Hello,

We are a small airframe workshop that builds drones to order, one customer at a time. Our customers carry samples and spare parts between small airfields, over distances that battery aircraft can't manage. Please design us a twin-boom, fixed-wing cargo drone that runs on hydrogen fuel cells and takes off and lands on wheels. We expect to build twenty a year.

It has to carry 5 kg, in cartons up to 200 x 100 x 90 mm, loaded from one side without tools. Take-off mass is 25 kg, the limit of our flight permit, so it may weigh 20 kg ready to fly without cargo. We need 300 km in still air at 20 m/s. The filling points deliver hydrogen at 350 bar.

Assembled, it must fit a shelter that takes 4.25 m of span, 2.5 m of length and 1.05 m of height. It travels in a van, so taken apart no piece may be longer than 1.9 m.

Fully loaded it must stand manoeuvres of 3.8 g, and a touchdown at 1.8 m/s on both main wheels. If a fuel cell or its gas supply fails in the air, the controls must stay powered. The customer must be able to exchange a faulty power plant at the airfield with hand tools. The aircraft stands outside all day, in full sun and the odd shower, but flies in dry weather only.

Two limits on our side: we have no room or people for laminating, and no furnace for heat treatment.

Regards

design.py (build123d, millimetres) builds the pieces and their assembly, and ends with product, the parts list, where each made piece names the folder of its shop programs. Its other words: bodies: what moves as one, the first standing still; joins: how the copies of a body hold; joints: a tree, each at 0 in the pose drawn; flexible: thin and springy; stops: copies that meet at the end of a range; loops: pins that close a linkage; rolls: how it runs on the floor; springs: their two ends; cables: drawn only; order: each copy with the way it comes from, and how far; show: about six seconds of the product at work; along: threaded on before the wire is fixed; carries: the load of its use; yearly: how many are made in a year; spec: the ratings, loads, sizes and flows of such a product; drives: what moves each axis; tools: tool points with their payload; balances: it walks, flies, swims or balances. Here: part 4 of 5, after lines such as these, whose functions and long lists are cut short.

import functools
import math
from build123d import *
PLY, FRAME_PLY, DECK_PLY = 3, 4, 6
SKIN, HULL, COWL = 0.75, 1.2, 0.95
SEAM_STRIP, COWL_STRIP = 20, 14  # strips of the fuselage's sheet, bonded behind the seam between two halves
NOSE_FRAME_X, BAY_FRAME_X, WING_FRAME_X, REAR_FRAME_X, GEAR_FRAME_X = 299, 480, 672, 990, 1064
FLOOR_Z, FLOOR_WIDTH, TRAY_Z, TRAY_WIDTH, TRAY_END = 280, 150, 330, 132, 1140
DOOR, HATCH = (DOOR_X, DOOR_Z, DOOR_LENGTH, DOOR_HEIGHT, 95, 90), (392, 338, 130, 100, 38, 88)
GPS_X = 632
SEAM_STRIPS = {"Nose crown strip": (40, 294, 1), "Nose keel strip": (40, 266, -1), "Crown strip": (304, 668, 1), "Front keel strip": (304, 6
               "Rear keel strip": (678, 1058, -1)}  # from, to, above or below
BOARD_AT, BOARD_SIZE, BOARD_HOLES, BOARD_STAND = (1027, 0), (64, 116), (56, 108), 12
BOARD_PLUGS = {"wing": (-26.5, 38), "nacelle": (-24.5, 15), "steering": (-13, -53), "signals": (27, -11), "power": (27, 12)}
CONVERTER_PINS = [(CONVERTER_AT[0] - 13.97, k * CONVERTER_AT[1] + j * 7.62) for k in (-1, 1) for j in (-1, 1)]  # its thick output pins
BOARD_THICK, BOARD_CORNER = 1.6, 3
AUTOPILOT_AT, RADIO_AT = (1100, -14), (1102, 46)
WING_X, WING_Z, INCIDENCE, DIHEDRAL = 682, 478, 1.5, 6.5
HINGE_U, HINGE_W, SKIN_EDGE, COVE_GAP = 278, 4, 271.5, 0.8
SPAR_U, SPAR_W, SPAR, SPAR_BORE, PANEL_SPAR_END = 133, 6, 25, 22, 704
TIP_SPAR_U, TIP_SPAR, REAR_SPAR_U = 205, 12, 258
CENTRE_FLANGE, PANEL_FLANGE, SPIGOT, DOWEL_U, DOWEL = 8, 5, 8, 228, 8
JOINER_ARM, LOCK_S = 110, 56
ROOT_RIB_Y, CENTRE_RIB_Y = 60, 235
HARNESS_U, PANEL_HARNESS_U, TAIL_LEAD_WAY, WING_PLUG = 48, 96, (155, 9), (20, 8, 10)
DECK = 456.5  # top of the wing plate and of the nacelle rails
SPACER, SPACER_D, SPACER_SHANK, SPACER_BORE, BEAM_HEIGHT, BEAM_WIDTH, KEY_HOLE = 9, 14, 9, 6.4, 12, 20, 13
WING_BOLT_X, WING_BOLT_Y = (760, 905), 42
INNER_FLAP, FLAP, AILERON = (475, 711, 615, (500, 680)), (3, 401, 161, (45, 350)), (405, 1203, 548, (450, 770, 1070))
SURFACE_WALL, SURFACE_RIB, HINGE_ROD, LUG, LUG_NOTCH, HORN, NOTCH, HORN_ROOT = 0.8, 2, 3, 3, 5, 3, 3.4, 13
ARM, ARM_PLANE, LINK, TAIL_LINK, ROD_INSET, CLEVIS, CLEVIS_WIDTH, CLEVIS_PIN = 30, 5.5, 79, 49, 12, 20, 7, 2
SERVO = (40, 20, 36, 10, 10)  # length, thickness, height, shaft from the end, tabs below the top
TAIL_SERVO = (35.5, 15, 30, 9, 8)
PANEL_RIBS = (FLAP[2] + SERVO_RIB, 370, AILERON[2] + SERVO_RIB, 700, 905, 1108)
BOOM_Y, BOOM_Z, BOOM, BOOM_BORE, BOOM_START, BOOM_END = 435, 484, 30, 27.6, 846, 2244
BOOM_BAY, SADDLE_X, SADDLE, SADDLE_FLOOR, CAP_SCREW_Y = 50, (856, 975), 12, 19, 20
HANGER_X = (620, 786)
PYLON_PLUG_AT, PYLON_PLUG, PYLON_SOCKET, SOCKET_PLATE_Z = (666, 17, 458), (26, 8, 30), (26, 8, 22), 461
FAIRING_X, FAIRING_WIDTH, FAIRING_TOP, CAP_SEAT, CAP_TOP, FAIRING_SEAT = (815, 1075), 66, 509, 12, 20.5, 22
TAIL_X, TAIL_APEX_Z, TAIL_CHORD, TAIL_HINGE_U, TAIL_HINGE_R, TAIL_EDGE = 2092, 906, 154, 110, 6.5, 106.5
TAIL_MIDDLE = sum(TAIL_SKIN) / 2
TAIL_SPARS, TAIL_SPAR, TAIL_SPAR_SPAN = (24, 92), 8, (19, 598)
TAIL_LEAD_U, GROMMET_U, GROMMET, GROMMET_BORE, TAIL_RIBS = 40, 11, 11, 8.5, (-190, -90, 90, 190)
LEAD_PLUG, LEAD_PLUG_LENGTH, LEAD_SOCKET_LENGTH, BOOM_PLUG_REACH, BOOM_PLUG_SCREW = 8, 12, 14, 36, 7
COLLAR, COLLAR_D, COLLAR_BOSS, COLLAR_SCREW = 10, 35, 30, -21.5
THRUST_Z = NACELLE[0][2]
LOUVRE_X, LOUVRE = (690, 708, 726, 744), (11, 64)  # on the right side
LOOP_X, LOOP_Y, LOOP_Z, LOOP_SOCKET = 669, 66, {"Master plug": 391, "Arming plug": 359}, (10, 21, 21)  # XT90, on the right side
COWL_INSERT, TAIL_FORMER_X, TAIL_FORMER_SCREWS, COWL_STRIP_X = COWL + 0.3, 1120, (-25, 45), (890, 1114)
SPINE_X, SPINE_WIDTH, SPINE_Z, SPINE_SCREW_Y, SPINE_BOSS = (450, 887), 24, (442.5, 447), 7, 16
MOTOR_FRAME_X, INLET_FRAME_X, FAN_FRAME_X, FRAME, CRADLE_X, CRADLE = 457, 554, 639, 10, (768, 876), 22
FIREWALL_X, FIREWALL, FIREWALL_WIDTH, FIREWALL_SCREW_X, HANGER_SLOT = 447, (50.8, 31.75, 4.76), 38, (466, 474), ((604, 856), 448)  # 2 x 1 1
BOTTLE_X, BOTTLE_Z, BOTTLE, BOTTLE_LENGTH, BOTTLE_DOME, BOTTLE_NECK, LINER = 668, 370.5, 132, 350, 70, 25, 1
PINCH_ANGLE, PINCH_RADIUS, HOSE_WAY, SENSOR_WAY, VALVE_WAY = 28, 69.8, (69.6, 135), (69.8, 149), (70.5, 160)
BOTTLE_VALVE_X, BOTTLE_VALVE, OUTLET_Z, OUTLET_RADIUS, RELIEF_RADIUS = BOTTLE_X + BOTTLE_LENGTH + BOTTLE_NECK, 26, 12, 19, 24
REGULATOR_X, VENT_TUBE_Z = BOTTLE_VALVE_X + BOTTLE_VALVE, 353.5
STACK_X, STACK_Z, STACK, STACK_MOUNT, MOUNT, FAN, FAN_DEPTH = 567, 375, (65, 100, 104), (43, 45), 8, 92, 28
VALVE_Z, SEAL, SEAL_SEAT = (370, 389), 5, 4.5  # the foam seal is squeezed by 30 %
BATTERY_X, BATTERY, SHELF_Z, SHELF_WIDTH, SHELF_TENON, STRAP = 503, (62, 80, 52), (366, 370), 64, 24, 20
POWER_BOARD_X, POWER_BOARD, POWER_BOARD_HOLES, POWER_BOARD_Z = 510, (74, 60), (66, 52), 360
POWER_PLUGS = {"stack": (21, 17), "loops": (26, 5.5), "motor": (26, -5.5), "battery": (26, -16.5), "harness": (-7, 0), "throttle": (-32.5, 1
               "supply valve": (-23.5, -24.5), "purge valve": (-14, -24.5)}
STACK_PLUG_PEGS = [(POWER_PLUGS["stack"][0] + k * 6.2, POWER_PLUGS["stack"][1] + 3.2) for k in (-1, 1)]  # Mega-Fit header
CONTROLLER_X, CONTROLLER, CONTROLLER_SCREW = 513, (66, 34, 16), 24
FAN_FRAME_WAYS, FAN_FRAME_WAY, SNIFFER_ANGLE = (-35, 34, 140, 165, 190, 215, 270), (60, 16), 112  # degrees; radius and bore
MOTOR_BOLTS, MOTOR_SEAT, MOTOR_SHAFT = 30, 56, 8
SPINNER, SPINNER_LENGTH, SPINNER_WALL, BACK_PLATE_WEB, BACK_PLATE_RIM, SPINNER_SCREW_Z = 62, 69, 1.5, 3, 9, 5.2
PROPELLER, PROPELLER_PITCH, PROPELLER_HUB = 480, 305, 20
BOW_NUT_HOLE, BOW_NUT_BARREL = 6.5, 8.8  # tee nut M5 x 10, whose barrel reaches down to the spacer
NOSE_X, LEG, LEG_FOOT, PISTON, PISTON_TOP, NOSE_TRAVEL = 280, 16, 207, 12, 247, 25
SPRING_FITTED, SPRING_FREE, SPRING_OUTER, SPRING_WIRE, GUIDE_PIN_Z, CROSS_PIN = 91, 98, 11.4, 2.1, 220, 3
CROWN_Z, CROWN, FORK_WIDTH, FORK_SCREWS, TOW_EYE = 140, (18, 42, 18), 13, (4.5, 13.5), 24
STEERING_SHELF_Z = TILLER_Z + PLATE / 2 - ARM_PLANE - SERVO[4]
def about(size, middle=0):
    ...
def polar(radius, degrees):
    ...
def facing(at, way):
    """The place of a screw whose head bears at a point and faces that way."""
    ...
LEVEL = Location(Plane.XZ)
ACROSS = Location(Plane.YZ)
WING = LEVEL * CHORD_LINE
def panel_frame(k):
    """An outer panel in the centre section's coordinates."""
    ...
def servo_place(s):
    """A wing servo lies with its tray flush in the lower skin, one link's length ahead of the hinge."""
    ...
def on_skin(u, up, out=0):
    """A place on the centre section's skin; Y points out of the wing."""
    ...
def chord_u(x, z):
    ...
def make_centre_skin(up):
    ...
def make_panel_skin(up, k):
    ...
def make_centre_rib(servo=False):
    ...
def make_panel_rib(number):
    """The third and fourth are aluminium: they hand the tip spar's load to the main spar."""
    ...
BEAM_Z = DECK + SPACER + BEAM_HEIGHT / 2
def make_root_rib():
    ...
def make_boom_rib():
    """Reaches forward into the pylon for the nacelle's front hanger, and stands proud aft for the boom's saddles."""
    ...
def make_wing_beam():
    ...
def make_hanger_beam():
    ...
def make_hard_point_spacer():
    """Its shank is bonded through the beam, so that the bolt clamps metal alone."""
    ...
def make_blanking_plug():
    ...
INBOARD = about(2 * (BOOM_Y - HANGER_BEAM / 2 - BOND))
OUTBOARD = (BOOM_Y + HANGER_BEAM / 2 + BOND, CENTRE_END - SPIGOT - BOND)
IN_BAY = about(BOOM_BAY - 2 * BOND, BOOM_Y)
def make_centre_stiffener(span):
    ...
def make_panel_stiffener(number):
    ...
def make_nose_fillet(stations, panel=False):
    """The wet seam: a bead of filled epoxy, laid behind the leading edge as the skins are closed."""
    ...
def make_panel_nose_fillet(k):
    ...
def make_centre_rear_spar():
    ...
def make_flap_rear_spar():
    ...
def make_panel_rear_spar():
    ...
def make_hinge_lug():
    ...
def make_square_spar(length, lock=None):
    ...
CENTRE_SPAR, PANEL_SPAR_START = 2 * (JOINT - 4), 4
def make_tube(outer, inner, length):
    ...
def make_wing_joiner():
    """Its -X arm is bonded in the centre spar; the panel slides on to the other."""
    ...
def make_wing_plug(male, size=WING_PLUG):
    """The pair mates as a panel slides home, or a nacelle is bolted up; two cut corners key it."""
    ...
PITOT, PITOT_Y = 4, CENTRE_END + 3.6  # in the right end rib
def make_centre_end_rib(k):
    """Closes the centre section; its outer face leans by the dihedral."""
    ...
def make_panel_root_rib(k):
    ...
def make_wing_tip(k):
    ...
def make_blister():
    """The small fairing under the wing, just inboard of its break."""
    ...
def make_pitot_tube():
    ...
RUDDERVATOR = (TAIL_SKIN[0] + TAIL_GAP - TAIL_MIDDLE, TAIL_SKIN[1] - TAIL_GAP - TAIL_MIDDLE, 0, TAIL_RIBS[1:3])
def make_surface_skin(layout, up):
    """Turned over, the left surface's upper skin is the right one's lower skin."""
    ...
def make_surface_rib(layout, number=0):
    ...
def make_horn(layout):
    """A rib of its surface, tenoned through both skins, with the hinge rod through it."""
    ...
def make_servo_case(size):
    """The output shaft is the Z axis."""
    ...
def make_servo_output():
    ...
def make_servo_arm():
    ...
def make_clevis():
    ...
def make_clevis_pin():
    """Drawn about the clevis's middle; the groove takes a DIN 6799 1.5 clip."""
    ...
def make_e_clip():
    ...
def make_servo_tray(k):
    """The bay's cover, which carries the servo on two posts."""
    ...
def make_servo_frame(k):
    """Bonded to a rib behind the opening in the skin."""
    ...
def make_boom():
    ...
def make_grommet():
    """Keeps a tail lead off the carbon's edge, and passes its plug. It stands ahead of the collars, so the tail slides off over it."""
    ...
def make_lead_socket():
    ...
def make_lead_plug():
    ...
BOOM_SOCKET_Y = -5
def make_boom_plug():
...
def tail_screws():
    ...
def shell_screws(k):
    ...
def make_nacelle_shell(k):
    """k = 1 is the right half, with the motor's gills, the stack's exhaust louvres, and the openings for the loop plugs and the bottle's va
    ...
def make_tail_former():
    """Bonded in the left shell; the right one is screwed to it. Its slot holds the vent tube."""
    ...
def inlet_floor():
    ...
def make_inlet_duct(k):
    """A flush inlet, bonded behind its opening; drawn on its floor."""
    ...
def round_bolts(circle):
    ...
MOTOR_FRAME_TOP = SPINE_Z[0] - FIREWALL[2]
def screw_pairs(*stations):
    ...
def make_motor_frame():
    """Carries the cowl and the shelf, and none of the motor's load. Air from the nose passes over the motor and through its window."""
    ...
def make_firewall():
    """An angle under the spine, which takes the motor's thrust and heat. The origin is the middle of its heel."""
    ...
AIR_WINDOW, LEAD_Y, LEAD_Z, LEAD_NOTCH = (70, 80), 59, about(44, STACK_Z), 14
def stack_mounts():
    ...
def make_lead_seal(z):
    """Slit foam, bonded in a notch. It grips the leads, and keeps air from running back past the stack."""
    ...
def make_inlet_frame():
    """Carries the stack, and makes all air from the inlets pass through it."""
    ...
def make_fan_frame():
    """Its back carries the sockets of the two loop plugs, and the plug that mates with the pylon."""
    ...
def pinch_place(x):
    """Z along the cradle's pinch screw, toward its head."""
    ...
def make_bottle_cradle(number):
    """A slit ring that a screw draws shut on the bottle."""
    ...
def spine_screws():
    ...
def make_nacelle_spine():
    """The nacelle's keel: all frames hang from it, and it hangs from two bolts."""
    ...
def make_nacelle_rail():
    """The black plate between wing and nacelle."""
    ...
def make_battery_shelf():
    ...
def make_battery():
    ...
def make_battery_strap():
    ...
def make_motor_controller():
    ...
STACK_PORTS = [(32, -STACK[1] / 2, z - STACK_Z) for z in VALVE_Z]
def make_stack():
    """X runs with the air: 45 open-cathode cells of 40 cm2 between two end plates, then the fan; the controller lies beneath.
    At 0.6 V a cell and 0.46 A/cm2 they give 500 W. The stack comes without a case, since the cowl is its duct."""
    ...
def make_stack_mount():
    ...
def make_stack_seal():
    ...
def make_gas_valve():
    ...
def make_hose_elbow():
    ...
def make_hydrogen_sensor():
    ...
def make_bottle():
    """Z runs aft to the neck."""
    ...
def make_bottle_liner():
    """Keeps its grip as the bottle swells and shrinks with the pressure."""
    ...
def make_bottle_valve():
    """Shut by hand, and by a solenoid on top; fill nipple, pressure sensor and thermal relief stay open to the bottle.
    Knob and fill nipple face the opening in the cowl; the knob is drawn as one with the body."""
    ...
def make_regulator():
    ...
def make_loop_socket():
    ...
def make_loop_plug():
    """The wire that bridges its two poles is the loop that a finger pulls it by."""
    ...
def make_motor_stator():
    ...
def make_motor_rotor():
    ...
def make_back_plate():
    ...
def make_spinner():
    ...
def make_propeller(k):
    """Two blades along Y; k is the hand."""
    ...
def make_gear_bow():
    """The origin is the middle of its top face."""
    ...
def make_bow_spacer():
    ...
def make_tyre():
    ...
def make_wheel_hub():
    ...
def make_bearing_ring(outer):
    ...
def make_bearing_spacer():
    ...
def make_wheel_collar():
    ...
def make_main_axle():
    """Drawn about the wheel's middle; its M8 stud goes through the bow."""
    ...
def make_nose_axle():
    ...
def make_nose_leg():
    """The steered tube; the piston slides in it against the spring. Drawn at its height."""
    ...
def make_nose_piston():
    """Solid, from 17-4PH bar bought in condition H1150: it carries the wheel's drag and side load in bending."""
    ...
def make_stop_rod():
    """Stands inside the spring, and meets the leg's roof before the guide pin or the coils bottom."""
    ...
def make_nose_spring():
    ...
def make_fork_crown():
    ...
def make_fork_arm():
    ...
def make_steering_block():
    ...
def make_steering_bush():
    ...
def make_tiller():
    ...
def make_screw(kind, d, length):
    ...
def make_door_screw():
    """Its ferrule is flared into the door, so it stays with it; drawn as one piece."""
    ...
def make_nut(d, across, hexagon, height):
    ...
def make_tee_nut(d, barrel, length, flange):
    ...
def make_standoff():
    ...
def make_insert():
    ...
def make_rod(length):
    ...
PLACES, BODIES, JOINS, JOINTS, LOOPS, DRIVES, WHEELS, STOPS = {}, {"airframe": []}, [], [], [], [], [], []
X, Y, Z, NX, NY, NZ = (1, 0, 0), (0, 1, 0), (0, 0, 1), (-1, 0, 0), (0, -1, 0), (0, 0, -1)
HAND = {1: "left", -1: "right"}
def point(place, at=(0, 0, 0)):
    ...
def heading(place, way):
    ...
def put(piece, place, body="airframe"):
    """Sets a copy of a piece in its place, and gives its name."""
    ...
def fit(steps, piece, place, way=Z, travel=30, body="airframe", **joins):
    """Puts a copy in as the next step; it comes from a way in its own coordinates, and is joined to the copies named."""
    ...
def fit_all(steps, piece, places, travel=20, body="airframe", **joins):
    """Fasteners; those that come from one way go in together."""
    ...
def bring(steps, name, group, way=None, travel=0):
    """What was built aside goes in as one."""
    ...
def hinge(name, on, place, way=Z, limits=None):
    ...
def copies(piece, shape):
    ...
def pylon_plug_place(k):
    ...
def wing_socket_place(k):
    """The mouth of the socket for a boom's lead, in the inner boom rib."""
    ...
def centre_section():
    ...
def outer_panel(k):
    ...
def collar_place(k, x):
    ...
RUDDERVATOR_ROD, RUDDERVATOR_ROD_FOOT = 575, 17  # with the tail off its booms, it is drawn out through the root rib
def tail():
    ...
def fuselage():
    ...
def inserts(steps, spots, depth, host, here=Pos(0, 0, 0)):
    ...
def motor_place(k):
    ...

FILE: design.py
def nacelle(k):
    steps, here, side = [], Pos(0, -k * BOOM_Y), HAND[k]
    fit(steps, "Nacelle spine", here)

    def screw_down(length, spots):
        fit_all(steps, f"Countersunk screw M3x{length}", [here * Pos(x, y, SPINE_Z[1]) for x, y in spots])

    def former(piece, x, way, travel, more=lambda group, name: None, top=SPINE_Z[0]):
        group = []
        name = fit(group, piece, here)
        inserts(group, [(Vector(*spot, top), Vector(Z)) for spot in screw_pairs(x)], 0, name, here)
        inserts(group, cowl_screws(x, 1) + cowl_screws(x, -1), COWL_INSERT, name, here)
        more(group, name)
        bring(steps, f"{side} {piece.lower()}", group, list(way), travel)
        if top == SPINE_Z[0]:
            screw_down(8, screw_pairs(x))
        return name

    loops, sockets = {piece: here * Location(Plane((LOOP_X, LOOP_Y, z), x_dir=X, z_dir=Y)) for piece, z in LOOP_Z.items()}, {}

    def connectors(group, frame):
        sockets.update({piece: fit(group, "Loop socket", place, glue=frame) for piece, place in loops.items()})
        fit(group, "Pylon plug", pylon_plug_place(k), NZ, glue=frame)
        y, z = polar(FAN_FRAME_WAY[0], SNIFFER_ANGLE)
        fit(group, "Hydrogen sensor", here * facing((FAN_FRAME_X - FRAME / 2, y, STACK_Z + z), X), glue=frame)

    def stack(group, frame):
        face, aside = here * Pos(STACK_X, 0, STACK_Z), []
        fit(group, "Stack seal", face * Pos(SEAL_SEAT - MOUNT, 0) * ACROSS, glue=frame)
        fit(aside, "Fuel cell stack", face)
        fit_all(aside, "Stack mount", [here * facing((STACK_X, y, z), NX) for y, z in stack_mounts()])
        for piece, at in zip(("Purge valve", "Hose elbow"), STACK_PORTS):
            fit(aside, piece, face * Location(Plane(at, x_dir=X, z_dir=NY)))
        bring(group, side + " stack", aside, list(X), 60)
        fit_all(group, "Screw M3x14", [here * facing((INLET_FRAME_X - FRAME / 2, y, z), NX) for y, z in stack_mounts()])

    inlet = former("Inlet frame", INLET_FRAME_X, NX, 220, stack)
    for piece in ("Lower lead seal", "Upper lead seal"):
        for turn, way in ((0, NZ), (180, Z)):
            fit(steps, piece, here * Pos(INLET_FRAME_X, 0) * ACROSS * Rot(0, turn, 0), way, 15, glue=inlet)
    former("Fan frame", FAN_FRAME_X, X, 260, connectors)
    fit(steps, "Motor controller", here * Pos(CONTROLLER_X, 0, SPINE_Z[0]), NZ, 20)
    screw_down(8, spine_screws()[-2:])
    group = []
    shelf = fit(group, "Battery shelf", here)
    battery = fit(group, "Battery", here * Pos(BATTERY_X, 0, SHELF_Z[1]))
    strap = put("Battery strap", here * Pos(BATTERY_X, 0, (SHELF_Z[0] + SHELF_Z[1] + BATTERY[2]) / 2))
    group.append({"put": [strap], "in_place": "wound"})
    JOINS.extend([[strap, battery, "tie"], [strap, shelf, "tie"], [shelf, inlet, "glue"]])
    board = here * Pos(POWER_BOARD_X, 0, POWER_BOARD_Z) * Rot(180, 0, 0)
    fit(group, "Power board", board)
    fit_all(group, "Tapping screw 2.9x9.5", [board * Pos(x, y, BOARD_THICK) for x, y in corners(POWER_BOARD_HOLES)])
    bring(steps, side + " battery", group, list(NX), 120)
    motor = motor_place(k)
    JOINS.append([shelf, former("Motor frame", MOTOR_FRAME_X, NX, 30, top=MOTOR_FRAME_TOP), "glue"])
    group, spinning = [], side + " propeller"
    drive = [put("Motor stator", motor), put("Motor rotor", motor, spinning)]
    group.append({"put": drive})
    fit(group, "Firewall", here * Pos(FIREWALL_X, 0, SPINE_Z[0]), X)
    fit_all(group, "Motor screw, thread lock", [motor * facing((x, y, -FIREWALL[2]), NZ) for x, y in round_bolts(MOTOR_BOLTS)])
    bring(steps, side + " motor", group, list(NX), 40)
    screw_down(10, screw_pairs(*FIREWALL_SCREW_X))
    screw_down(14, screw_pairs(MOTOR_FRAME_X))
    hinge(spinning, "airframe", motor, (0, 0, k))
    DRIVES.append({"joint": spinning, "by": drive, "rated": 1.0, "peak": 1.7, "speed": 39000})

    cradles = [former(piece, x, NZ, 30, lambda group, _: fit(group, "Nut M3", here * pinch_place(x) * Pos(0, 0, -8.4), X, 20))
               for piece, x in zip(("Front cradle", "Rear cradle"), CRADLE_X)]
    group = []
    bottle = fit(group, "Hydrogen bottle", here * Pos(BOTTLE_X, 0, BOTTLE_Z) * ACROSS)
    fit(group, "Bottle valve", here * Pos(BOTTLE_VALVE_X, 0, BOTTLE_Z) * ACROSS)
    regulator = here * Pos(REGULATOR_X, 0, BOTTLE_Z) * ACROSS
    fit(group, "Regulator", regulator)
    fit(group, "Supply valve", regulator * Location(Plane((*polar(OUTLET_RADIUS, HOSE_WAY[1]), OUTLET_Z), x_dir=NZ, z_dir=(*polar(1, HOSE_WAY[1]), 0))))
    liners = [fit(group, "Bottle liner", here * facing((x - CRADLE / 2, 0, BOTTLE_Z), X), way, 170, press=bottle) for x, way in zip(CRADLE_X, (NZ, Z))]  # stretched on
    bring(steps, side + " bottle", group, list(X), 240)
    fit_all(steps, "Pinch screw", [here * pinch_place(x) * Pos(0, 0, 6) for x in CRADLE_X], 50)
    JOINS.extend([cradle, liner, "clamp"] for cradle, liner in zip(cradles, liners))

    for hand in (-1, 1):
        group, name = [], HAND[-hand].title()
        shell = fit(group, name + " nacelle shell", here)
        floor = inlet_floor()
        flip = lambda v: (v.X, hand * v.Y, v.Z)
        fit(group, name + " inlet duct", here * Location(Plane(flip(floor.origin), x_dir=flip(floor.x_dir), z_dir=flip(floor.z_dir))), NZ, 30, glue=shell)
        if hand < 0:
            for piece in ("Upper cowl strip", "Lower cowl strip"):
                fit(group, piece, here, Y, glue=shell)
            inserts(group, tail_screws(), COWL_INSERT, fit(group, "Tail former", here, Y, 40, glue=shell), here)
        bring(steps, f"{side} nacelle, {name.lower()} shell", group, [0, hand, 0], 90)
        fit_all(steps, "Screw M3x5", [here * facing(at, way) for at, way in shell_screws(hand)])
    for piece, place in loops.items():
        fit(steps, piece, place, press=sockets[piece])  # its sprung contacts hold it, and a hand pulls it
    fit(steps, "Nacelle rail", here * Pos(0, 0, DECK))
    return steps


def propeller(steps, k):
    body, seat = HAND[k] + " propeller", motor_place(k) * Rot(0, 0, 8) * Pos(0, 0, MOTOR_SEAT)
    fit(steps, "Spinner back plate", seat, Z, 50, body)
    fit(steps, HAND[k].title() + " propeller", seat * Pos(0, 0, BACK_PLATE_WEB), Z, 50, body)
    fit(steps, "Washer M8", seat * Pos(0, 0, BACK_PLATE_WEB + PROPELLER_HUB), body=body)
    fit(steps, "Lock nut M8", seat * Pos(0, 0, BACK_PLATE_WEB + PROPELLER_HUB + 1.6), body=body)
    fit(steps, "Spinner", seat, Z, 50, body)
    fit_all(steps, "Spinner screw, nylon patch", [seat * facing((j * (SPINNER / 2 - 0.05), 0, SPINNER_SCREW_Z), (j, 0, 0)) for j in (1, -1)], body=body)


def bolt_down(steps, spots):
    fit_all(steps, "Washer M6", [Pos(x, y, BEAM_Z + BEAM_HEIGHT / 2) for x, y in spots], 50)
    fit_all(steps, "Wing bolt, thread lock", [Pos(x, y, BEAM_Z + BEAM_HEIGHT / 2 + 1.6) for x, y in spots], 70)


def aircraft():
    steps = []
    bring(steps, "fuselage", fuselage())
    group, upper_skin, pylons, sockets = centre_section()
    bring(steps, "centre section", group, list(Z), 60)
    bolt_down(steps, [(x, y) for x in WING_BOLT_X for y in (-WING_BOLT_Y, WING_BOLT_Y)])
    booms = {}
    for k in HAND:
        booms[-k] = fit(steps, "Boom", collar_place(-k, BOOM_START), Z, 240)
        for x in SADDLE_X:
            place = Pos(x, -k * BOOM_Y, BOOM_Z) * ACROSS
            fit(steps, "Boom cap", place * Pos(0, 0, -SADDLE / 2), Y, 40, clamp=booms[-k])
            fit_all(steps, "Boom screw, thread lock", [place * facing((j * CAP_SCREW_Y, CAP_SEAT, 0), Y) for j in (1, -1)], 40)
        fit(steps, "Lead plug", wing_socket_place(k), Z, 10, press=sockets[k])  # it latches
        fit(steps, "Boom fairing", Pos(0, -k * BOOM_Y) * LEVEL, Y, 50)
        fit_all(steps, "Screw M3x5", [Pos(x, -k * BOOM_Y, BOOM_Z + FAIRING_SEAT) for x in SADDLE_X])
        fit(steps, "Grommet", collar_place(-k, TAIL_X + GROMMET_U) * facing((0, BOOM / 2, 0), Y), snap=booms[-k])
    group, collars = tail()
    bring(steps, "tail", group, list(X), 180)
    for k in HAND:
        fit_all(steps, "Screw M3x14", [collar_place(k, TAIL_X + u) * facing((7, COLLAR_SCREW, 0), X) for u in TAIL_SPARS])
        JOINS.extend([collar, booms[k], "clamp"] for collar in collars[k])
        group, end = [], collar_place(k, BOOM_END)
        plug, mouth = fit(group, "Boom plug", end), end * facing((0, BOOM_SOCKET_Y, -BOOM_PLUG_REACH), NZ)
        fit(group, "Lead plug", mouth, press=fit(group, "Lead socket", mouth, glue=plug))
        bring(steps, HAND[-k] + " boom plug", group, list(X), 60)
        fit(steps, "Tapping screw 2.2x6.5", end * facing((0, -BOOM / 2, -BOOM_PLUG_SCREW), NY))
    for k in HAND:
        bring(steps, HAND[k] + " nacelle", nacelle(k), list(NZ), 60)
        bolt_down(steps, [(x, -k * BOOM_Y) for x in HANGER_X])
    for k in HAND:  # both nacelles hang before a panel goes on, or the aircraft tips over a main wheel
        frame = WING * panel_frame(k)
        bring(steps, HAND[k] + " panel", outer_panel(k), heading(frame, (0, 0, k)), JOINER_ARM + 20)
        fit(steps, "Screw M4x10", frame * facing((SPAR_U, SPAR_W - SPAR / 2, k * LOCK_S), NY))
    for k in HAND:  # rain stays out of the holes over the bolts
        for x, y in (*((x, WING_BOLT_Y) for x in WING_BOLT_X), (HANGER_X[1], BOOM_Y)):
            fit(steps, "Blanking plug", WING * on_skin(chord_u(x, WING_Z + 20), 1, SKIN) * facing((0, 0, k * y), Y), press=upper_skin)
        fit(steps, "Blanking plug", facing((HANGER_X[0], -k * BOOM_Y, PYLON_HOLE_Z), (-PYLON_SLOPE, 0, 1)), press=pylons[k])
    inserts(steps, cap_screws(), HULL + 0.8, "Cap ring-1")
    fit(steps, "Tail cap", Pos(0, 0, 0), X, 100)
    fit_all(steps, "Screw M3x5", [facing(at, way) for at, way in cap_screws()])
    for piece, door, screw in (("Nose hatch", HATCH, "Screw M3x5"), ("Cargo door", DOOR, "Door screw")):
        fit(steps, piece, Pos(0, 0, 0), Y)
        fit_all(steps, screw, [facing(at, way) for at, way in door_screws(door)])
    for k in HAND:
        propeller(steps, k)
    return steps


ORDER = aircraft()

if __name__ == "__main__":
    assembly = Compound(children=[
        *copies("Left fuselage half", make_fuselage_half(-1)),  # Left fuselage half
        *copies("Right fuselage half", make_fuselage_half(1)),  # Right fuselage half
        *copies("Cargo door", make_door(DOOR)),  # Cargo door
        *copies("Nose hatch", make_door(HATCH)),  # Nose hatch
        *copies("Tail cap", make_tail_cap()),  # Tail cap
        *copies("Cap ring", make_cap_ring()),  # Cap ring
        *copies("Door frame", make_door_frame(DOOR)),  # Door frame
        *copies("Hatch frame", make_door_frame(HATCH)),  # Hatch frame
        *copies("Door screw", make_door_screw()),  # Door screw
        *copies("Nose crown strip", make_seam_strip(*SEAM_STRIPS["Nose crown strip"])),  # Nose crown strip
        *copies("Nose keel strip", make_seam_strip(*SEAM_STRIPS["Nose keel strip"])),  # Nose keel strip
        *copies("Crown strip", make_seam_strip(*SEAM_STRIPS["Crown strip"])),  # Crown strip
        *copies("Front keel strip", make_seam_strip(*SEAM_STRIPS["Front keel strip"])),  # Front keel strip
        *copies("Rear keel strip", make_seam_strip(*SEAM_STRIPS["Rear keel strip"])),  # Rear keel strip
        *copies("Stringer", make_stringer()),  # Stringer
        *copies("Loom hanger", make_loom_hanger()),  # Loom hanger
        *copies("Nose frame", make_frame(NOSE_FRAME_X)),  # Nose frame
        *copies("Bay frame", make_frame(BAY_FRAME_X)),  # Bay frame
        *copies("Wing frame", make_frame(WING_FRAME_X)),  # Wing frame
        *copies("Rear frame", make_frame(REAR_FRAME_X)),  # Rear frame
        *copies("Gear frame", make_frame(GEAR_FRAME_X)),  # Gear frame
        *copies("Cargo floor", make_cargo_floor()),  # Cargo floor
        *copies("Wing plate", make_wing_plate()),  # Wing plate
        *copies("Gear plate", make_gear_plate()),  # Gear plate
        *copies("Avionics tray", make_avionics_tray()),  # Avionics tray
        *copies("Steering shelf", make_steering_shelf()),  # Steering shelf
        *copies("Keel web", make_keel_web()),  # Keel web
        *copies("Distribution board", make_board(BOARD_SIZE, BOARD_HOLES, CONVERTER_PINS, 1.9)),  # Distribution board
        *copies("Servo converter", make_servo_converter()),  # Servo converter
        *copies("Autopilot pad", make_pad(44, 84, 5)),  # Autopilot pad
        *copies("Autopilot", make_autopilot()),  # Autopilot
        *copies("Telemetry radio", make_radio()),  # Telemetry radio
        *copies("Satellite receiver", make_satellite_receiver()),  # Satellite receiver
        *copies("Standoff", make_standoff()),  # Standoff
        *copies("Centre upper skin", make_centre_skin(1)),  # Centre upper skin
        *copies("Centre lower skin", make_centre_skin(-1)),  # Centre lower skin
        *copies("Left upper skin", make_panel_skin(1, 1)),  # Left upper skin
        *copies("Right upper skin", make_panel_skin(1, -1)),  # Right upper skin
        *copies("Left lower skin", make_panel_skin(-1, 1)),  # Left lower skin
        *copies("Right lower skin", make_panel_skin(-1, -1)),  # Right lower skin
        *copies("Centre spar", make_square_spar(CENTRE_SPAR)),  # Centre spar
        *copies("Panel spar", make_square_spar(PANEL_SPAR_END - PANEL_SPAR_START, LOCK_S - PANEL_SPAR_START)),  # Panel spar
        *copies("Tip spar", make_tube(TIP_SPAR, TIP_SPAR - 2, PANEL_RIBS[5] - PANEL_RIBS[2] + PLY)),  # Tip spar
        *copies("Wing dowel", make_tube(DOWEL, 0, 30)),  # Wing dowel
        *copies("Root rib", make_root_rib()),  # Root rib
        *copies("Centre rib", make_centre_rib()),  # Centre rib
        *copies("Boom rib", make_boom_rib()),  # Boom rib
        *copies("Flap servo rib", make_centre_rib(servo=True)),  # Flap servo rib
        *copies("Panel rib A", make_panel_rib(0)),  # Panel rib A
        *copies("Panel rib B", make_panel_rib(1)),  # Panel rib B
        *copies("Panel rib C", make_panel_rib(2)),  # Panel rib C
        *copies("Panel rib D", make_panel_rib(3)),  # Panel rib D
        *copies("Panel rib E", make_panel_rib(4)),  # Panel rib E
        *copies("Panel rib F", make_panel_rib(5)),  # Panel rib F
        *copies("Centre rear spar", make_centre_rear_spar()),  # Centre rear spar
        *copies("Flap rear spar", make_flap_rear_spar()),  # Flap rear spar
        *copies("Panel rear spar", make_panel_rear_spar()),  # Panel rear spar
        *copies("Long stiffener", make_centre_stiffener(about(2 * OUTBOARD[1]))),  # Long stiffener
        *copies("Inboard stiffener", make_centre_stiffener(INBOARD)),  # Inboard stiffener
        *copies("Outboard stiffener", make_centre_stiffener(OUTBOARD)),  # Outboard stiffener
        *copies("Panel stiffener A", make_panel_stiffener(0)),  # Panel stiffener A
        *copies("Panel stiffener B", make_panel_stiffener(1)),  # Panel stiffener B
        *copies("Panel stiffener C", make_panel_stiffener(2)),  # Panel stiffener C
        *copies("Panel stiffener D", make_panel_stiffener(3)),  # Panel stiffener D
        *copies("Panel stiffener E", make_panel_stiffener(4)),  # Panel stiffener E
        *copies("Inboard nose fillet", make_nose_fillet(INBOARD)),  # Inboard nose fillet
        *copies("Outboard nose fillet", make_nose_fillet(OUTBOARD)),  # Outboard nose fillet
        *copies("Left nose fillet", make_panel_nose_fillet(1)),  # Left nose fillet
        *copies("Right nose fillet", make_panel_nose_fillet(-1)),  # Right nose fillet
        *copies("Wing beam", make_wing_beam()),  # Wing beam
        *copies("Hanger beam", make_hanger_beam()),  # Hanger beam
        *copies("Hard point spacer", make_hard_point_spacer()),  # Hard point spacer
        *copies("Blanking plug", make_blanking_plug()),  # Blanking plug
        *copies("Wing joiner", make_wing_joiner()),  # Wing joiner
        *copies("Left centre end rib", make_centre_end_rib(1)),  # Left centre end rib
        *copies("Right centre end rib", make_centre_end_rib(-1)),  # Right centre end rib
        *copies("Left panel root rib", make_panel_root_rib(1)),  # Left panel root rib
        *copies("Right panel root rib", make_panel_root_rib(-1)),  # Right panel root rib
        *copies("Left wing tip", make_wing_tip(1)),  # Left wing tip
        *copies("Right wing tip", make_wing_tip(-1)),  # Right wing tip
        *copies("Wing blister", make_blister()),  # Wing blister
        *copies("Pylon", make_pylon()),  # Pylon
        *copies("Boom fairing", make_boom_fairing()),  # Boom fairing
        *copies("Wing plug", make_wing_plug(True)),  # Wing plug
        *copies("Wing socket", make_wing_plug(False)),  # Wing socket
        *copies("Socket plate", make_socket_plate()),  # Socket plate
        *copies("Pylon plug", make_wing_plug(True, PYLON_PLUG)),  # Pylon plug
        *copies("Pylon socket", make_wing_plug(False, PYLON_SOCKET)),  # Pylon socket
        *copies("Pitot tube", make_pitot_tube()),  # Pitot tube
        *copies("Hinge lug", make_hinge_lug()),  # Hinge lug
        *copies("Inner flap skin A", make_surface_skin(INNER_FLAP, 1)),  # Inner flap skin A
        *copies("Inner flap skin B", make_surface_skin(INNER_FLAP, -1)),  # Inner flap skin B
        *copies("Inner flap rib", make_surface_rib(INNER_FLAP)),  # Inner flap rib
        *copies("Inner flap horn", make_horn(INNER_FLAP)),  # Inner flap horn
        *copies("Flap skin A", make_surface_skin(FLAP, 1)),  # Flap skin A
        *copies("Flap skin B", make_surface_skin(FLAP, -1)),  # Flap skin B
        *copies("Flap rib A", make_surface_rib(FLAP, 0)),  # Flap rib A
        *copies("Flap rib B", make_surface_rib(FLAP, 1)),  # Flap rib B
        *copies("Flap horn", make_horn(FLAP)),  # Flap horn
        *copies("Aileron skin A", make_surface_skin(AILERON, 1)),  # Aileron skin A
        *copies("Aileron skin B", make_surface_skin(AILERON, -1)),  # Aileron skin B
        *copies("Aileron rib A", make_surface_rib(AILERON, 0)),  # Aileron rib A
        *copies("Aileron rib B", make_surface_rib(AILERON, 1)),  # Aileron rib B
        *copies("Aileron rib C", make_surface_rib(AILERON, 2)),  # Aileron rib C
        *copies("Aileron rib D", make_surface_rib(AILERON, 3)),  # Aileron rib D
        *copies("Aileron horn", make_horn(AILERON)),  # Aileron horn
        *copies("Ruddervator skin", make_surface_skin(RUDDERVATOR, 1)),  # Ruddervator skin
        *copies("Ruddervator rib", make_surface_rib(RUDDERVATOR)),  # Ruddervator rib
        *copies("Ruddervator horn", make_horn(RUDDERVATOR)),  # Ruddervator horn
        *copies("Inner flap hinge rod", make_tube(HINGE_ROD, 0, INNER_FLAP[1] - INNER_FLAP[0])),  # Inner flap hinge rod
        *copies("Flap hinge rod", make_tube(HINGE_ROD, 0, FLAP[1] - FLAP[0])),  # Flap hinge rod
        *copies("Aileron hinge rod", make_tube(HINGE_ROD, 0, AILERON[1] - AILERON[0])),  # Aileron hinge rod
        *copies("Ruddervator hinge rod", make_tube(HINGE_ROD, 0, RUDDERVATOR_ROD)),  # Ruddervator hinge rod
        *copies("Servo case", make_servo_case(SERVO)),  # Servo case
        *copies("Servo output", make_servo_output()),  # Servo output
        *copies("Tail servo case", make_servo_case(TAIL_SERVO)),  # Tail servo case
        *copies("Tail servo output", make_servo_output()),  # Tail servo output
        *copies("Servo arm", make_servo_arm()),  # Servo arm
        *copies("Clevis", make_clevis()),  # Clevis
        *copies("Clevis pin", make_clevis_pin()),  # Clevis pin
        *copies("E-clip 1.5", make_e_clip()),  # E-clip 1.5
        *copies("Pushrod", make_rod(LINK - 2 * ROD_INSET)),  # Pushrod
        *copies("Tail pushrod", make_rod(TAIL_LINK - 2 * ROD_INSET)),  # Tail pushrod
        *copies("Left servo tray", make_servo_tray(1)),  # Left servo tray
        *copies("Right servo tray", make_servo_tray(-1)),  # Right servo tray
        *copies("Left servo frame", make_servo_frame(1)),  # Left servo frame
        *copies("Right servo frame", make_servo_frame(-1)),  # Right servo frame
        *copies("Boom", make_boom()),  # Boom
        *copies("Grommet", make_grommet()),  # Grommet
        *copies("Lead plug", make_lead_plug()),  # Lead plug
        *copies("Lead socket", make_lead_socket()),  # Lead socket
        *copies("Boom plug", make_boom_plug()),  # Boom plug
        *copies("Boom saddle", make_boom_saddle()),  # Boom saddle
        *copies("Boom cap", make_boom_cap()),  # Boom cap
        *copies("Tail collar", make_tail_collar()),  # Tail collar

        *copies("Tail spar", make_tube(TAIL_SPAR, TAIL_SPAR - 2, TAIL_SPAR_SPAN[1] - TAIL_SPAR_SPAN[0])),  # Tail spar
        *copies("Tail outer skin", make_tail_skin(1)),  # Tail outer skin
        *copies("Left tail inner skin", make_tail_skin(-1, -1)),  # Left tail inner skin
        *copies("Right tail inner skin", make_tail_skin(-1, 1)),  # Right tail inner skin
        *copies("Tail rib", make_tail_rib()),  # Tail rib
        *copies("Tail hinge rib", make_tail_rib(lug=True)),  # Tail hinge rib
        *copies("Tail root rib", make_tail_root_rib()),  # Tail root rib
        *copies("Tail apex", make_tail_apex()),  # Tail apex
        *copies("Left tail servo rib", make_tail_servo_rib(-1)),  # Left tail servo rib
        *copies("Right tail servo rib", make_tail_servo_rib(1)),  # Right tail servo rib
        *copies("Left tail servo cover", make_tail_servo_cover(-1)),  # Left tail servo cover
        *copies("Right tail servo cover", make_tail_servo_cover(1)),  # Right tail servo cover
        *copies("Left nacelle shell", make_nacelle_shell(-1)),  # Left nacelle shell
        *copies("Right nacelle shell", make_nacelle_shell(1)),  # Right nacelle shell
        *copies("Left inlet duct", make_inlet_duct(-1)),  # Left inlet duct
        *copies("Right inlet duct", make_inlet_duct(1)),  # Right inlet duct
        *copies("Upper cowl strip", make_seam_strip(*COWL_STRIP_X, 1, cowl_seam, COWL_STRIP)),  # Upper cowl strip
        *copies("Lower cowl strip", make_seam_strip(*COWL_STRIP_X, -1, cowl_seam, COWL_STRIP)),  # Lower cowl strip
        *copies("Tail former", make_tail_former()),  # Tail former
        *copies("Nacelle spine", make_nacelle_spine()),  # Nacelle spine
        *copies("Nacelle rail", make_nacelle_rail()),  # Nacelle rail
        *copies("Motor frame", make_motor_frame()),  # Motor frame
        *copies("Inlet frame", make_inlet_frame()),  # Inlet frame
        *copies("Fan frame", make_fan_frame()),  # Fan frame
        *copies("Front cradle", make_bottle_cradle(0)),  # Front cradle
        *copies("Rear cradle", make_bottle_cradle(1)),  # Rear cradle
        *copies("Battery shelf", make_battery_shelf()),  # Battery shelf
        *copies("Firewall", make_firewall()),  # Firewall
        *copies("Stack seal", make_stack_seal()),  # Stack seal
        *copies("Lower lead seal", make_lead_seal(LEAD_Z[0])),  # Lower lead seal
        *copies("Upper lead seal", make_lead_seal(LEAD_Z[1])),  # Upper lead seal
        *copies("Power board", make_board(POWER_BOARD, POWER_BOARD_HOLES, STACK_PLUG_PEGS, 3)),  # Power board
        *copies("Fuel cell stack", make_stack()),  # Fuel cell stack
        *copies("Stack mount", make_stack_mount()),  # Stack mount
        *copies("Supply valve", make_gas_valve()),  # Supply valve
        *copies("Purge valve", make_gas_valve()),  # Purge valve
        *copies("Hose elbow", make_hose_elbow()),  # Hose elbow
        *copies("Hydrogen sensor", make_hydrogen_sensor()),  # Hydrogen sensor
        *copies("Hydrogen bottle", make_bottle()),  # Hydrogen bottle
        *copies("Bottle liner", make_bottle_liner()),  # Bottle liner
        *copies("Bottle valve", make_bottle_valve()),  # Bottle valve
        *copies("Regulator", make_regulator()),  # Regulator
        *copies("Battery", make_battery()),  # Battery
        *copies("Battery strap", make_battery_strap()),  # Battery strap
        *copies("Motor controller", make_motor_controller()),  # Motor controller
        *copies("Loop socket", make_loop_socket()),  # Loop socket
        *copies("Master plug", make_loop_plug()),  # Master plug
        *copies("Arming plug", make_loop_plug()),  # Arming plug
        *copies("Motor stator", make_motor_stator()),  # Motor stator
        *copies("Motor rotor", make_motor_rotor()),  # Motor rotor
        *copies("Spinner back plate", make_back_plate()),  # Spinner back plate
        *copies("Spinner", make_spinner()),  # Spinner
        *copies("Left propeller", make_propeller(1)),  # Left propeller
        *copies("Right propeller", make_propeller(-1)),  # Right propeller
        *copies("Gear bow", make_gear_bow()),  # Gear bow
        *copies("Bow spacer", make_bow_spacer()),  # Bow spacer
        *copies("Tyre", make_tyre()),  # Tyre
        *copies("Wheel hub", make_wheel_hub()),  # Wheel hub
        *copies("Bearing outer ring", make_bearing_ring(True)),  # Bearing outer ring
        *copies("Bearing inner ring", make_bearing_ring(False)),  # Bearing inner ring
        *copies("Bearing spacer", make_bearing_spacer()),  # Bearing spacer
        *copies("Wheel collar", make_wheel_collar()),  # Wheel collar
        *copies("Main axle", make_main_axle()),  # Main axle
        *copies("Nose axle", make_nose_axle()),  # Nose axle
        *copies("Nose leg", make_nose_leg()),  # Nose leg
        *copies("Nose piston", make_nose_piston()),  # Nose piston
        *copies("Stop rod", make_stop_rod()),  # Stop rod
        *copies("Nose spring", make_nose_spring()),  # Nose spring
        *copies("Fork crown", make_fork_crown()),  # Fork crown
        *copies("Fork arm", make_fork_arm()),  # Fork arm
        *copies("Steering block", make_steering_block()),  # Steering block
        *copies("Steering bush", make_steering_bush()),  # Steering bush
        *copies("Tiller", make_tiller()),  # Tiller
        *copies("Wing stringer", make_wing_stringer()),  # Wing stringer
        *copies("Bay stiffener", make_centre_stiffener(IN_BAY)),  # Bay stiffener
        *copies("Guide pin", make_tube(CROSS_PIN, 0, 12)),  # Guide pin
        *copies("Crown pin", make_tube(CROSS_PIN, 0, CROWN[0])),  # Crown pin
        *copies("Screw M3x5", make_screw("button", 3, 5)),  # Screw M3x5
        *copies("Spinner screw, nylon patch", make_screw("button", 3, 6)),  # Spinner screw, nylon patch
        *copies("Screw M3x8", make_screw("button", 3, 8)),  # Screw M3x8
        *copies("Screw M3x10", make_screw("button", 3, 10)),  # Screw M3x10
        *copies("Screw M3x14", make_screw("cap", 3, 14)),  # Screw M3x14
        *copies("Pinch screw", make_screw("cap", 3, 16)),  # Pinch screw
        *copies("Screw M4x10", make_screw("button", 4, 10)),  # Screw M4x10
        *copies("Screw M4x12", make_screw("button", 4, 12)),  # Screw M4x12
        *copies("Axle screw, thread lock", make_screw("button", 5, 10)),  # Axle screw, thread lock
        *copies("Motor screw, thread lock", make_screw("cap", 4, 10)),  # Motor screw, thread lock
        *copies("Boom screw, thread lock", make_screw("cap", 4, 25)),  # Boom screw, thread lock
        *copies("Bow bolt, thread lock", make_screw("cap", 5, 30)),  # Bow bolt, thread lock
        *copies("Wing bolt, thread lock", make_screw("button", 6, 35)),  # Wing bolt, thread lock
        *copies("Countersunk screw M3x8", make_screw("flat", 3, 8)),  # Countersunk screw M3x8
        *copies("Countersunk screw M3x10", make_screw("flat", 3, 10)),  # Countersunk screw M3x10
        *copies("Countersunk screw M3x14", make_screw("flat", 3, 14)),  # Countersunk screw M3x14
        *copies("Tapping screw 2.2x6.5", make_screw("pan", 2.2, 6.5)),  # Tapping screw 2.2x6.5
        *copies("Tapping screw 2.9x9.5", make_screw("pan", 2.9, 9.5)),  # Tapping screw 2.9x9.5
        *copies("Insert M3", make_insert()),  # Insert M3
        *copies("Nut M3", make_nut(3, 5.5, 2.4, 2.4)),  # Nut M3
        *copies("Jam nut M3", make_nut(3, 5.5, 1.5, 1.5)),  # Jam nut M3
        *copies("Lock nut M8", make_nut(8, 13, 6.8, 9.2)),  # Lock nut M8
        *copies("Washer M4", make_tube(9, 4.3, 0.8)),  # Washer M4
        *copies("Washer M6", make_tube(12, 6.4, 1.6)),  # Washer M6
        *copies("Washer M8", make_tube(16, 8.4, 1.6)),  # Washer M8
        *copies("Tee nut M5", make_tee_nut(5, BOW_NUT_HOLE, BOW_NUT_BARREL, 15)),  # Tee nut M5
        *copies("Tee nut M6", make_tee_nut(6, 7.5, 5.8, 18)),  # Tee nut M6
    ])

WHITE, GREY, BROWN, BLACK = "#f3f1f4 plastic", "grey plastic", "#a8642c plastic", "black anodised aluminium"
SERVO_NAME = "digital servo 7.4 V 3 N m, metal gears 300:1, ball-raced, sealed, with potentiometer and keyed socket"
TAIL_SERVO_NAME = "slim digital servo 7.4 V 2.2 N m, metal gears 300:1, ball-raced, sealed, with potentiometer and keyed socket"
MOTOR_NAME = "brushless outrunner motor 4126, 220 rpm/V, 29.6 to 44 V 1200 W, two ball bearings"
PITCH = {3: 0.5, 4: 0.7, 5: 0.8, 6: 1, 8: 1.25}


def made(folder, material, finish=None, *threads):
    return {"folder": folder, "material": material, **({"finish": finish} if finish else {}), **({"threads": list(threads)} if threads else {})}


def standard(name):
    return {"bought": name}


def bought(name, material, finish, grams, *threads):
    return {"bought": name, "material": material, "finish": finish, "grams": grams, **({"threads": list(threads)} if threads else {})}


def carbon(stock, grams):
    return bought("carbon fibre " + stock, "carbon fibre", "#0c0c10 plastic", grams)


def epoxy(grams):
    return bought(f"epoxy resin thickened with glass bubbles, {grams} g", "resin", "#e8e0c8 plastic", grams)


def tapped(d, start, end, pitch=None):
    return {"male": False, "d": d, "pitch": pitch or PITCH[d], "from": list(start), "to": list(end)}


def stud(d, length, pitch=None):
    return {**tapped(d, (0, 0, 0), (0, 0, -length), pitch), "male": True}


# Supply rails
#   Source rail, one in each nacelle: stack (27 to 40 V, 18 A) and battery (29.6 V, 60 A fuse), each through an ideal diode of the power board.
#   Charge feed: the stack's fused outlet, 2.5 A, to the battery's own charger, which refills it in cruise.
#   Nacelle bus: source rail through the master plug. With both master plugs pulled the aircraft is dead and the gas is shut at the bottles.
#   Motor rail: nacelle bus through the arming plug, 40 A peak. Pulling the plug cuts the drive and leaves the servos powered.
#   Auxiliary rail: nacelle bus through a 12 A fuse, the pylon's plug and the wing harness; either nacelle feeds the distribution board.
#   Valve rail: 12 V 1 A, power board. Avionics rail: 5 V 5 A, distribution board.
#   Servo rails: 7.4 V 20 A left and right, distribution board, with a 5 A fuse for each servo; all stalled, they draw 17 A and 13.5 A.
#   No two headers of a board take the same plug, unless they carry the same rail.
# Loads and inputs
#   Propeller motors: sensorless 50 V motor controller, set to 40 A (1.7 N m) and no braking; three phase wires, and a supply pair and
#     throttle lead from the power board.
#   Supply and purge valves: low-side switches on the power board, worked by the stack's controller; valve leads. The bottle's solenoid shares the supply valve's. A stop command by radio
#     drops the throttle and pulls the gas line low, which shuts the supply valves.
#   Stack fan and sensors: the stack's own controller, stack data lead. Bottle pressure sensor and leak sensor: the same controller, a lead each;
#     it shuts the supply valve at 1 % of hydrogen in the cowl.
#   Inner flap, flap, aileron and ruddervator servos, with their potentiometers: that side's servo rail and an autopilot output, one lead each.
#     A ruddervator's lead has a plug at each end of its boom.
#   Steering servo: left servo rail and an autopilot output, steering lead.
#   Autopilot: power and signal leads from the distribution board. Radio, satellite receiver and pitot tube: an autopilot port each.
# Gas: bottle, hand valve, regulator (0.7 bar) and supply valve are screwed together, so no hose is under pressure while the power is off.
#   Drawn as cables, simplified: 6 x 4 hose from the supply valve to the stack, and from the purge valve out through the last louvre, aft of all
#   plugs and boards; 4 mm steel tube from both relief valves out through the nacelle's tail. The pitot's double hose is drawn as one
# Air: 18 L/s at 500 W enter by side inlets, gills and vents (1800 mm2, 10 m/s), pass motor, board, battery and motor controller,
#   then the inlet frame, stack and fan, and leave by the louvres.
def ways_along(spots):
    runs = [(b - a).normalized() for a, b in zip(spots, spots[1:])]
    return [runs[0], *((a + b).normalized() for a, b in zip(runs, runs[1:])), runs[-1]]


def cable(d, colour, points):
    """None crosses a moving joint: all motors and servos sit on the airframe. Harness, data and signal leads are drawn as their jackets."""
    spots = [Vector(p) for p in points]
    return {"d": d, "finish": colour + " rubber", "through": [["airframe", [round(v, 2) for v in at], [round(v, 3) for v in way]] for at, way in zip(spots, ways_along(spots))]}


def twin(points, d=3.4):
    """Plus and minus; 3.4 across is 4 mm2, 1.6 is 0.5 mm2."""
    return [cable(d, colour, [Vector(p) + Vector(1, 0, 1) * (k * d / 2) for p in points]) for colour, k in (("red", -1), ("black", 1))]


def three_core(points):
    """A servo's lead: minus, plus and signal, 0.33 mm2 each."""
    spots, across, cores = [Vector(p) for p in points], Vector(1, 2, 3), []
    for at, way in zip(spots, ways_along(spots)):
        across = (across - way * across.dot(way)).normalized()
        cores.append([at + across.rotate(Axis((0, 0, 0), way), 120 * i) * 0.72 for i in range(3)])
    return [cable(1.2, colour, core) for colour, core in zip(("brown", "red", "orange"), zip(*cores))]


def on(frame, points, k=1):
    return [point(frame, (a, b, k * c)) for a, b, c in points]


def power_plug(name):
    """The last stretch of a lead, up into its socket on the power board."""
    x, y = POWER_PLUGS[name]
    return [(POWER_BOARD_X + x, -y, POWER_BOARD_Z - z) for z in (10, 6)]


def board_plug(name, side=1, beside=0):
    x, y = BOARD_PLUGS[name]
    return [(BOARD_AT[0] + x, side * y + beside, TRAY_Z + BOARD_STAND + z) for z in (11, 5)]


def autopilot_port(x, y):
    return [(AUTOPILOT_AT[0] + x, AUTOPILOT_AT[1] + y, TRAY_Z + z) for z in (21, 15)]


def to_fuselage(k, du, dw):
    """From inboard of the boom, ahead of the spar, down through the wing's seat and aft over the cargo bay. du, dw: the place in the loom."""
    y = -k * (5 - dw / 2)
    return on(WING, [(HARNESS_U + du, 3 + dw, s) for s in (CENTRE_RIB_Y + 30, CENTRE_RIB_Y, ROOT_RIB_Y + 10, ROOT_RIB_Y - 15)] + [(HARNESS_U + du, dw - 4, 16 - dw / 2)], k) + [
        (WING_X + HARNESS_U + du, y, DECK + 4), (WING_X + HARNESS_U + 5 + du, y, DECK - 12), (770, 2 * y, 428 + du), (830, 3 * y, 430 + du), (940, 4 * y, 428 + du)]


def nacelle_cables(k):
    here, (plug_x, plug_y, plug_z) = Pos(0, -k * BOOM_Y), PYLON_PLUG_AT
    hose, sensor, valve = ([(x + dx, polar(*way)[0], STACK_Z + polar(*way)[1]) for x in reversed(CRADLE_X) for dx in (18, 0, -18)] for way in (HOSE_WAY, SENSOR_WAY, VALVE_WAY))
    master, arming = (about(11, z) for z in LOOP_Z.values())
    back, relief = LOOP_Y - LOOP_SOCKET[2], BOTTLE_Z - RELIEF_RADIUS
    loom = lambda dx, dy, dz: [(639, 51 + dy, 340 + dz), (622, 55 + dy, 345 + dz), *((x, 58 + dy, 353 + dz) for x in (575, 562, 548)), (539 + dx / 2, 49 + dy, 342 + dz),
                               (536 + dx, 28, 324), (536 + dx, 11, 324), (536 + dx, -2, 335), *((x + dx, y, z) for x, y, z in power_plug("loops"))]
    pairs = [(3.4, [(538, -17, 434), (539, -30, 431), (541, -40, 414), (541, -41, 365), (538, -36, 334), (536, -18, 318), (536, 0, 319), (536, 5.5, 333), *power_plug("motor")]),
             (3.4, [(534, 32, 402), (540, 36, 396), (541, 41, 380), (539, 42, 356), (536, 35, 338), (536, 21, 336), *power_plug("battery")]),
             (3.4, [(590, -50, 342), (580, -56.5, 347), (564, -58, 353), (545, -57.7, 352.6), (535, -46, 340), (532, -26, 333), *power_plug("stack")]),
             (1.6, [(600, -50, 413), (590, -56, 409), (575, -58.5, 402), (562, -59.5, 399), (546, -59.3, 399), (541, -50, 401), (540, -36, 403), (534, -30, 403)])]
    singles = [(3.4, colour, [(443.5, polar(23, degrees)[0], THRUST_Z + polar(23, degrees)[1]), (448, y + 1, z), (457, y, z + 1), (470, y, 426), (480 + dx, y, 430), (487 + dx, 17, 434)])
               for colour, degrees, y, z, dx in (("red", 8, 30, 417, 12), ("yellow", 18, 26.5, 420, 6), ("black", 28, 23, 423, 0))]
    singles += [
        (3.4, "red", [(LOOP_X, back, master[1]), (668, 34, 392), (666, 26, 372), (665, 27, 348), (659, 37, 335), (650, 46, 335), *loom(-6.5, 0, -1.8)]),
        (3.4, "red", [(LOOP_X, back, master[0]), (668, 36, 383), (667, 32.5, 375), (668, 36, 367), (LOOP_X, back, arming[1])]),
        (3.4, "orange", [(LOOP_X, back, arming[0]), (667, 37, 351), (660, 36, 344), (650, 45, 341), *loom(6.5, 0, 1.8)]),
        (2.4, "red", [(LOOP_X - 3, back, master[0]), (664, 39, 383), (662.5, 39, 365), (661, 44, 348), (650, 51, 340), *loom(0, 2.4, 0)]),
        (2.4, "white", [(486, -17, 434), (479, -27, 432), (468.5, -33, 421), (467, -35.5, 390), (467, -35.5, 364), (469, -29, 351), (474, -20, 344), *power_plug("throttle")]),
        (3, "grey", [(588, -50, 402), (576, -56.5, 399), (562, -57.6, 397), (546, -57.5, 397), (531, -48, 386), (519, -45, 364), (502, -37, 347), (492, -30, 342), *power_plug("data")]),
        (2.4, "blue", [(REGULATOR_X + 4, -27, 394), (1060, -33, 391), (1030, -47, 393), (990, -59, 397), (950, -64, 399), *valve, (715, -65, 397), (660, -63, 391), (636, -63, 390.5), (600, -64, 394), (562, -60.8, 395.8),
                       (546, -60.4, 395.6), (528, -50, 370), (508, -26, 336), (496, 4, 333), (488, 21, 341), *power_plug("supply valve")]),
        (2.4, "blue", [(591, -63, VALVE_Z[0]), (578, -62.5, 361), (562, -61.4, 353.4), (546, -61.2, 353.4), (522, -42, 342), (508, -16, 329), (496, 8, 330), (496, 22, 341), *power_plug("purge valve")]),
        (6, "clear", [(REGULATOR_X - 4, -16.6, 387.1), (1050, -17.5, 388.5), (1025, -29, 401), (995, -42, 415), (950, -47.3, 422.3), *hose, (715, -54, 414), (670, -56, 394), (639, -55.5, 389), (615, -54.5, VALVE_Z[1])]),
        (3, "grey", [(1056, -30, 368), (1044, -41, 373), (1010, -46, 394), (985, -52, 405), (950, -57.5, 409), *sensor, (715, -60, 405), (660, -60, 396), (636, -59.5, 395), (624, -56, 398), (616, -50, 405)]),
        (2.4, "grey", [(634, -22.5, 431), (626, -22.5, 432), (618, -22.5, 430), (614, -22.5, 424)]),
        (6, "clear", [(615, -54.5, VALVE_Z[0]), (634, -57, 366), (648, -57, 363), (668, -49, 343), (680, -24, 317), (690, 20, 313), (706, 52, 329), (724, 66, 349), (738, 70, 362), (LOUVRE_X[-1], 77, 372)]),
        (2.4, "blue", [(REGULATOR_X + OUTLET_Z, -17.7, 399.5), (REGULATOR_X + 9, -11.5, 405.5), (REGULATOR_X + 2, -7, 408.5), (REGULATOR_X - 4.3, -5, 409)]),  # on to the bottle's solenoid
        (4, "grey", [(BOTTLE_VALVE_X + 19, 0, relief), (REGULATOR_X + OUTLET_Z - 5, 0, relief)]),
        (4, "grey", [(REGULATOR_X + OUTLET_Z + 5, 0, relief), (1102, 0, 348), (TAIL_FORMER_X, 0, VENT_TUBE_Z), (1136, 0, 362), (1146, 0, 369.5), (1153, 0, 373)]),
        (6, "black", [*power_plug("harness")[::-1], (503, 0, 341), (507, 7, 327), (517, 23, 325), (528, 42, 339), (533, 53, 365), (537, 56, 387), (548, 58.6, 396.5), (562, 59, 397.3), (590, 58, 403), (625, 55.5, 409),
                      (642, 53, 411), (656, 46, 420), (664, 36, 431), (plug_x, plug_y + PYLON_PLUG[1] / 2, 435)])]
    pylon = on(here, [(plug_x + PYLON_SOCKET[0] / 2, plug_y, plug_z + 17), (696, 13 - 2 * k, 476), (714, 5 - 3 * k, 478)])
    harness = cable(6, "black", [*pylon, *on(WING, [(HARNESS_U - 5, 2, BOOM_Y - 16), (HARNESS_U - 3, 1, BOOM_Y - 34)], k), *to_fuselage(k, -4, 0), (982, -k * 18, 408), (1000, -k * 15, 376), *board_plug("nacelle", -k)])
    return [harness, *(lead for d, points in pairs for lead in twin(on(here, points), d)), *(cable(d, colour, on(here, points)) for d, colour, points in singles)]


def servo_leads(k):
    panel, leads = WING * panel_frame(k), []

    def tail_of(frame, station, outer):
        """From a servo's case forward, under the spar."""
        foot = station - ARM_PLANE - SERVO[2] + 5
        case = on(frame * servo_place(station * outer), [(SERVO[3] - SERVO[0] - dx, 0, foot) for dx in (0, 5)], k)
        return case + on(frame, [(SPAR_U + 17, -8.6, foot - 3), (SPAR_U - 15, -8.6, foot - 12)], k)

    def home(du, dw, slot):
        return [*to_fuselage(k, du, dw), (982, -k * (34 + slot), 406), (999, -k * (40 + slot), 374), *board_plug("wing", -k, -k * slot)]

    past_boom = lambda du, dw: on(WING, [(HARNESS_U + du, 3 + dw, BOOM_Y + s) for s in (60, 27, -27)], k)
    leads.append([*tail_of(WING, INNER_FLAP[2], False), *on(WING, [(80, -3, 540)], k), *past_boom(5, 2), *home(5, 2, -4.5)])
    for station, dw, du in ((FLAP[2], 5, -4), (AILERON[2], 5.5, 4)):
        ribs = [(PANEL_HARNESS_U + 2, 1, station - 85), *((PANEL_HARNESS_U + du / 2, 3, s + ds) for s in PANEL_RIBS[1::-1] if s < station for ds in (8, -8))]
        leads.append([*tail_of(panel, station, True), *on(panel, [*ribs, *((PANEL_HARNESS_U + du, HINGE_W, s) for s in (24, WING_PLUG[2]))], k)])
        leads.append([*on(panel, [(PANEL_HARNESS_U + du, HINGE_W, -s) for s in (WING_PLUG[2], 24)], k), *on(WING, [(90 + du / 2, 4, s) for s in (642, 626)], k),
                      *past_boom(du / 2, dw), *home(du / 2, dw, du * 0.375)])
    tail, foot = tail_frame(-k), TAIL_MIDDLE - ARM_PLANE - TAIL_SERVO[2]
    end, mouth, boom = collar_place(-k, BOOM_END), -BOOM_PLUG_REACH, lambda x, y, z: (x, -k * (BOOM_Y + y), BOOM_Z + z)
    leads.append([*on(tail, [*((TAIL_LEAD_U, 0, s) for s in (foot, foot - 30, 125, 105)), (TAIL_SPARS[0] + 6, 6, 84), (TAIL_SPARS[0] - 4, 5.6, 72), *((GROMMET_U, 0, s) for s in (50, 36, 10))], -k),
                  *on(end, [(0, -3, TAIL_X + GROMMET_U + 16 - BOOM_END), (7, 2, -100), *((0, BOOM_SOCKET_Y, mouth - LEAD_PLUG_LENGTH - z) for z in (12, 0))])])
    leads.append([*on(end, [(0, BOOM_SOCKET_Y, mouth + LEAD_SOCKET_LENGTH), (0, -4, -14), (0, 2, -9), (0, 8, -15), (0, 8, -40), (-8, 2, -100)]),
                  *(boom(x, 0, z) for x, z in ((TAIL_X, -9), (TAIL_X - 80, 8), (TAIL_X - 160, -8), (TAIL_X - 300, -8), (BOOM_START + 80, -4), (BOOM_START + 10, 0))),
                  *on(wing_socket_place(k), [(0, 0, LEAD_PLUG_LENGTH + z) for z in (4, 0)])])
    leads.append([*on(wing_socket_place(k), [(0, 0, -LEAD_SOCKET_LENGTH - z) for z in (0, 6)]),
                  *on(WING, [(SPAR_U + 20, -3, 375), (SPAR_U + 10, -10, 362), (SPAR_U - 14, -10, 342), (SPAR_U - 24, -2, 328), (SPAR_U - 38, 0, 316), (70, 0, 300)], k), *home(4, -3, 4.5)])
    return [core for points in leads for core in three_core(points)]


def avionics_cables():
    steering = [(NOSE_X + LINK + SERVO[3], 0, STEERING_SHELF_Z - 21), (385, 0, 308), (420, -5, 322), (452, -22, 341), (BAY_FRAME_X, -44, 344), (540, -66, 316), (610, -70, 295), (WING_FRAME_X, -70, 293), (760, -70, 293), (850, -70, 293), (900, -68, 302),
                (960, -52, 345), (984, -22, 374), (998, -4, 368), *board_plug("steering")]
    satellite = [(GPS_X, -25, DECK + 4), (GPS_X + 3, -36, DECK + 2), (645, -41, 440), (WING_FRAME_X, -36, 420), (800, -32, 426), (REAR_FRAME_X, -30, 420), (GEAR_FRAME_X, -38, 385), *autopilot_port(-14, -28)]
    pitot = [*on(WING, [(28, 0, PITOT_Y), (38, 1, PITOT_Y - 3), (HARNESS_U, 3, PITOT_Y - 30), (HARNESS_U, 4, 634), *((HARNESS_U - 5, 8, BOOM_Y + s) for s in (60, 27, -27))], -1), *to_fuselage(-1, -5, 6),
             (REAR_FRAME_X, 8, 420), (1085, 2, 385), (1110, -3, 364), *autopilot_port(14, 10)]
    radio = [*autopilot_port(14, 28)[::-1], (1106, 24, 362), (1090, 40, 358), *((RADIO_AT[0] - 19, RADIO_AT[1], TRAY_Z + z) for z in (15, 8))]
    return [*three_core(steering), cable(3, "black", satellite), cable(3, "clear", pitot), cable(3, "black", radio),
            cable(4, "grey", [*board_plug("signals")[::-1], (1070, -18, 366), *autopilot_port(-14, -10)]), cable(3, "red", [*board_plug("power")[::-1], (1070, 13, 366), *autopilot_port(-14, 28)])]


CABLES = [*(lead for k in HAND for lead in nacelle_cables(k) + servo_leads(k)), *avionics_cables()]


def stick(**moves):
    return {name.replace("_", " "): value for name, value in moves.items()}


product = {
    "name": "Hydrogen fuel cell cargo drone, twin-boom fixed-wing aircraft",
    "yearly": 20,
    # Machine screws that name no lock are bought with a nylon patch, since liquid thread lock cracks ASA; listed by their plain standard
    "pieces": {
        "Left fuselage half": made("left_fuselage_half", "ASA", WHITE),
        "Right fuselage half": made("right_fuselage_half", "ASA", WHITE),
        "Cargo door": made("cargo_door", "ASA", WHITE),
        "Nose hatch": made("nose_hatch", "ASA", WHITE),
        "Tail cap": made("tail_cap", "ASA", WHITE),
        "Cap ring": made("cap_ring", "ASA", GREY),
        "Door frame": made("door_frame", "ASA", GREY),
        "Hatch frame": made("hatch_frame", "ASA", GREY),
        "Door screw": bought("captive knurled panel screw M3, sprung, with locking detent", "stainless steel 303", "steel", 3, stud(3, 5.5)),
        "Nose crown strip": made("nose_crown_strip", "ASA", GREY),
        "Nose keel strip": made("nose_keel_strip", "ASA", GREY),
        "Crown strip": made("crown_strip", "ASA", GREY),
        "Front keel strip": made("front_keel_strip", "ASA", GREY),
        "Rear keel strip": made("rear_keel_strip", "ASA", GREY),
        "Stringer": made("stringer", "plywood"),
        "Loom hanger": made("loom_hanger", "ASA", GREY),
        "Nose frame": made("nose_frame", "plywood"),
        "Bay frame": made("bay_frame", "plywood"),
        "Wing frame": made("wing_frame", "plywood"),
        "Rear frame": made("rear_frame", "plywood"),
        "Gear frame": made("gear_frame", "plywood"),
        "Cargo floor": made("cargo_floor", "plywood"),
        "Wing plate": made("wing_plate", "plywood"),
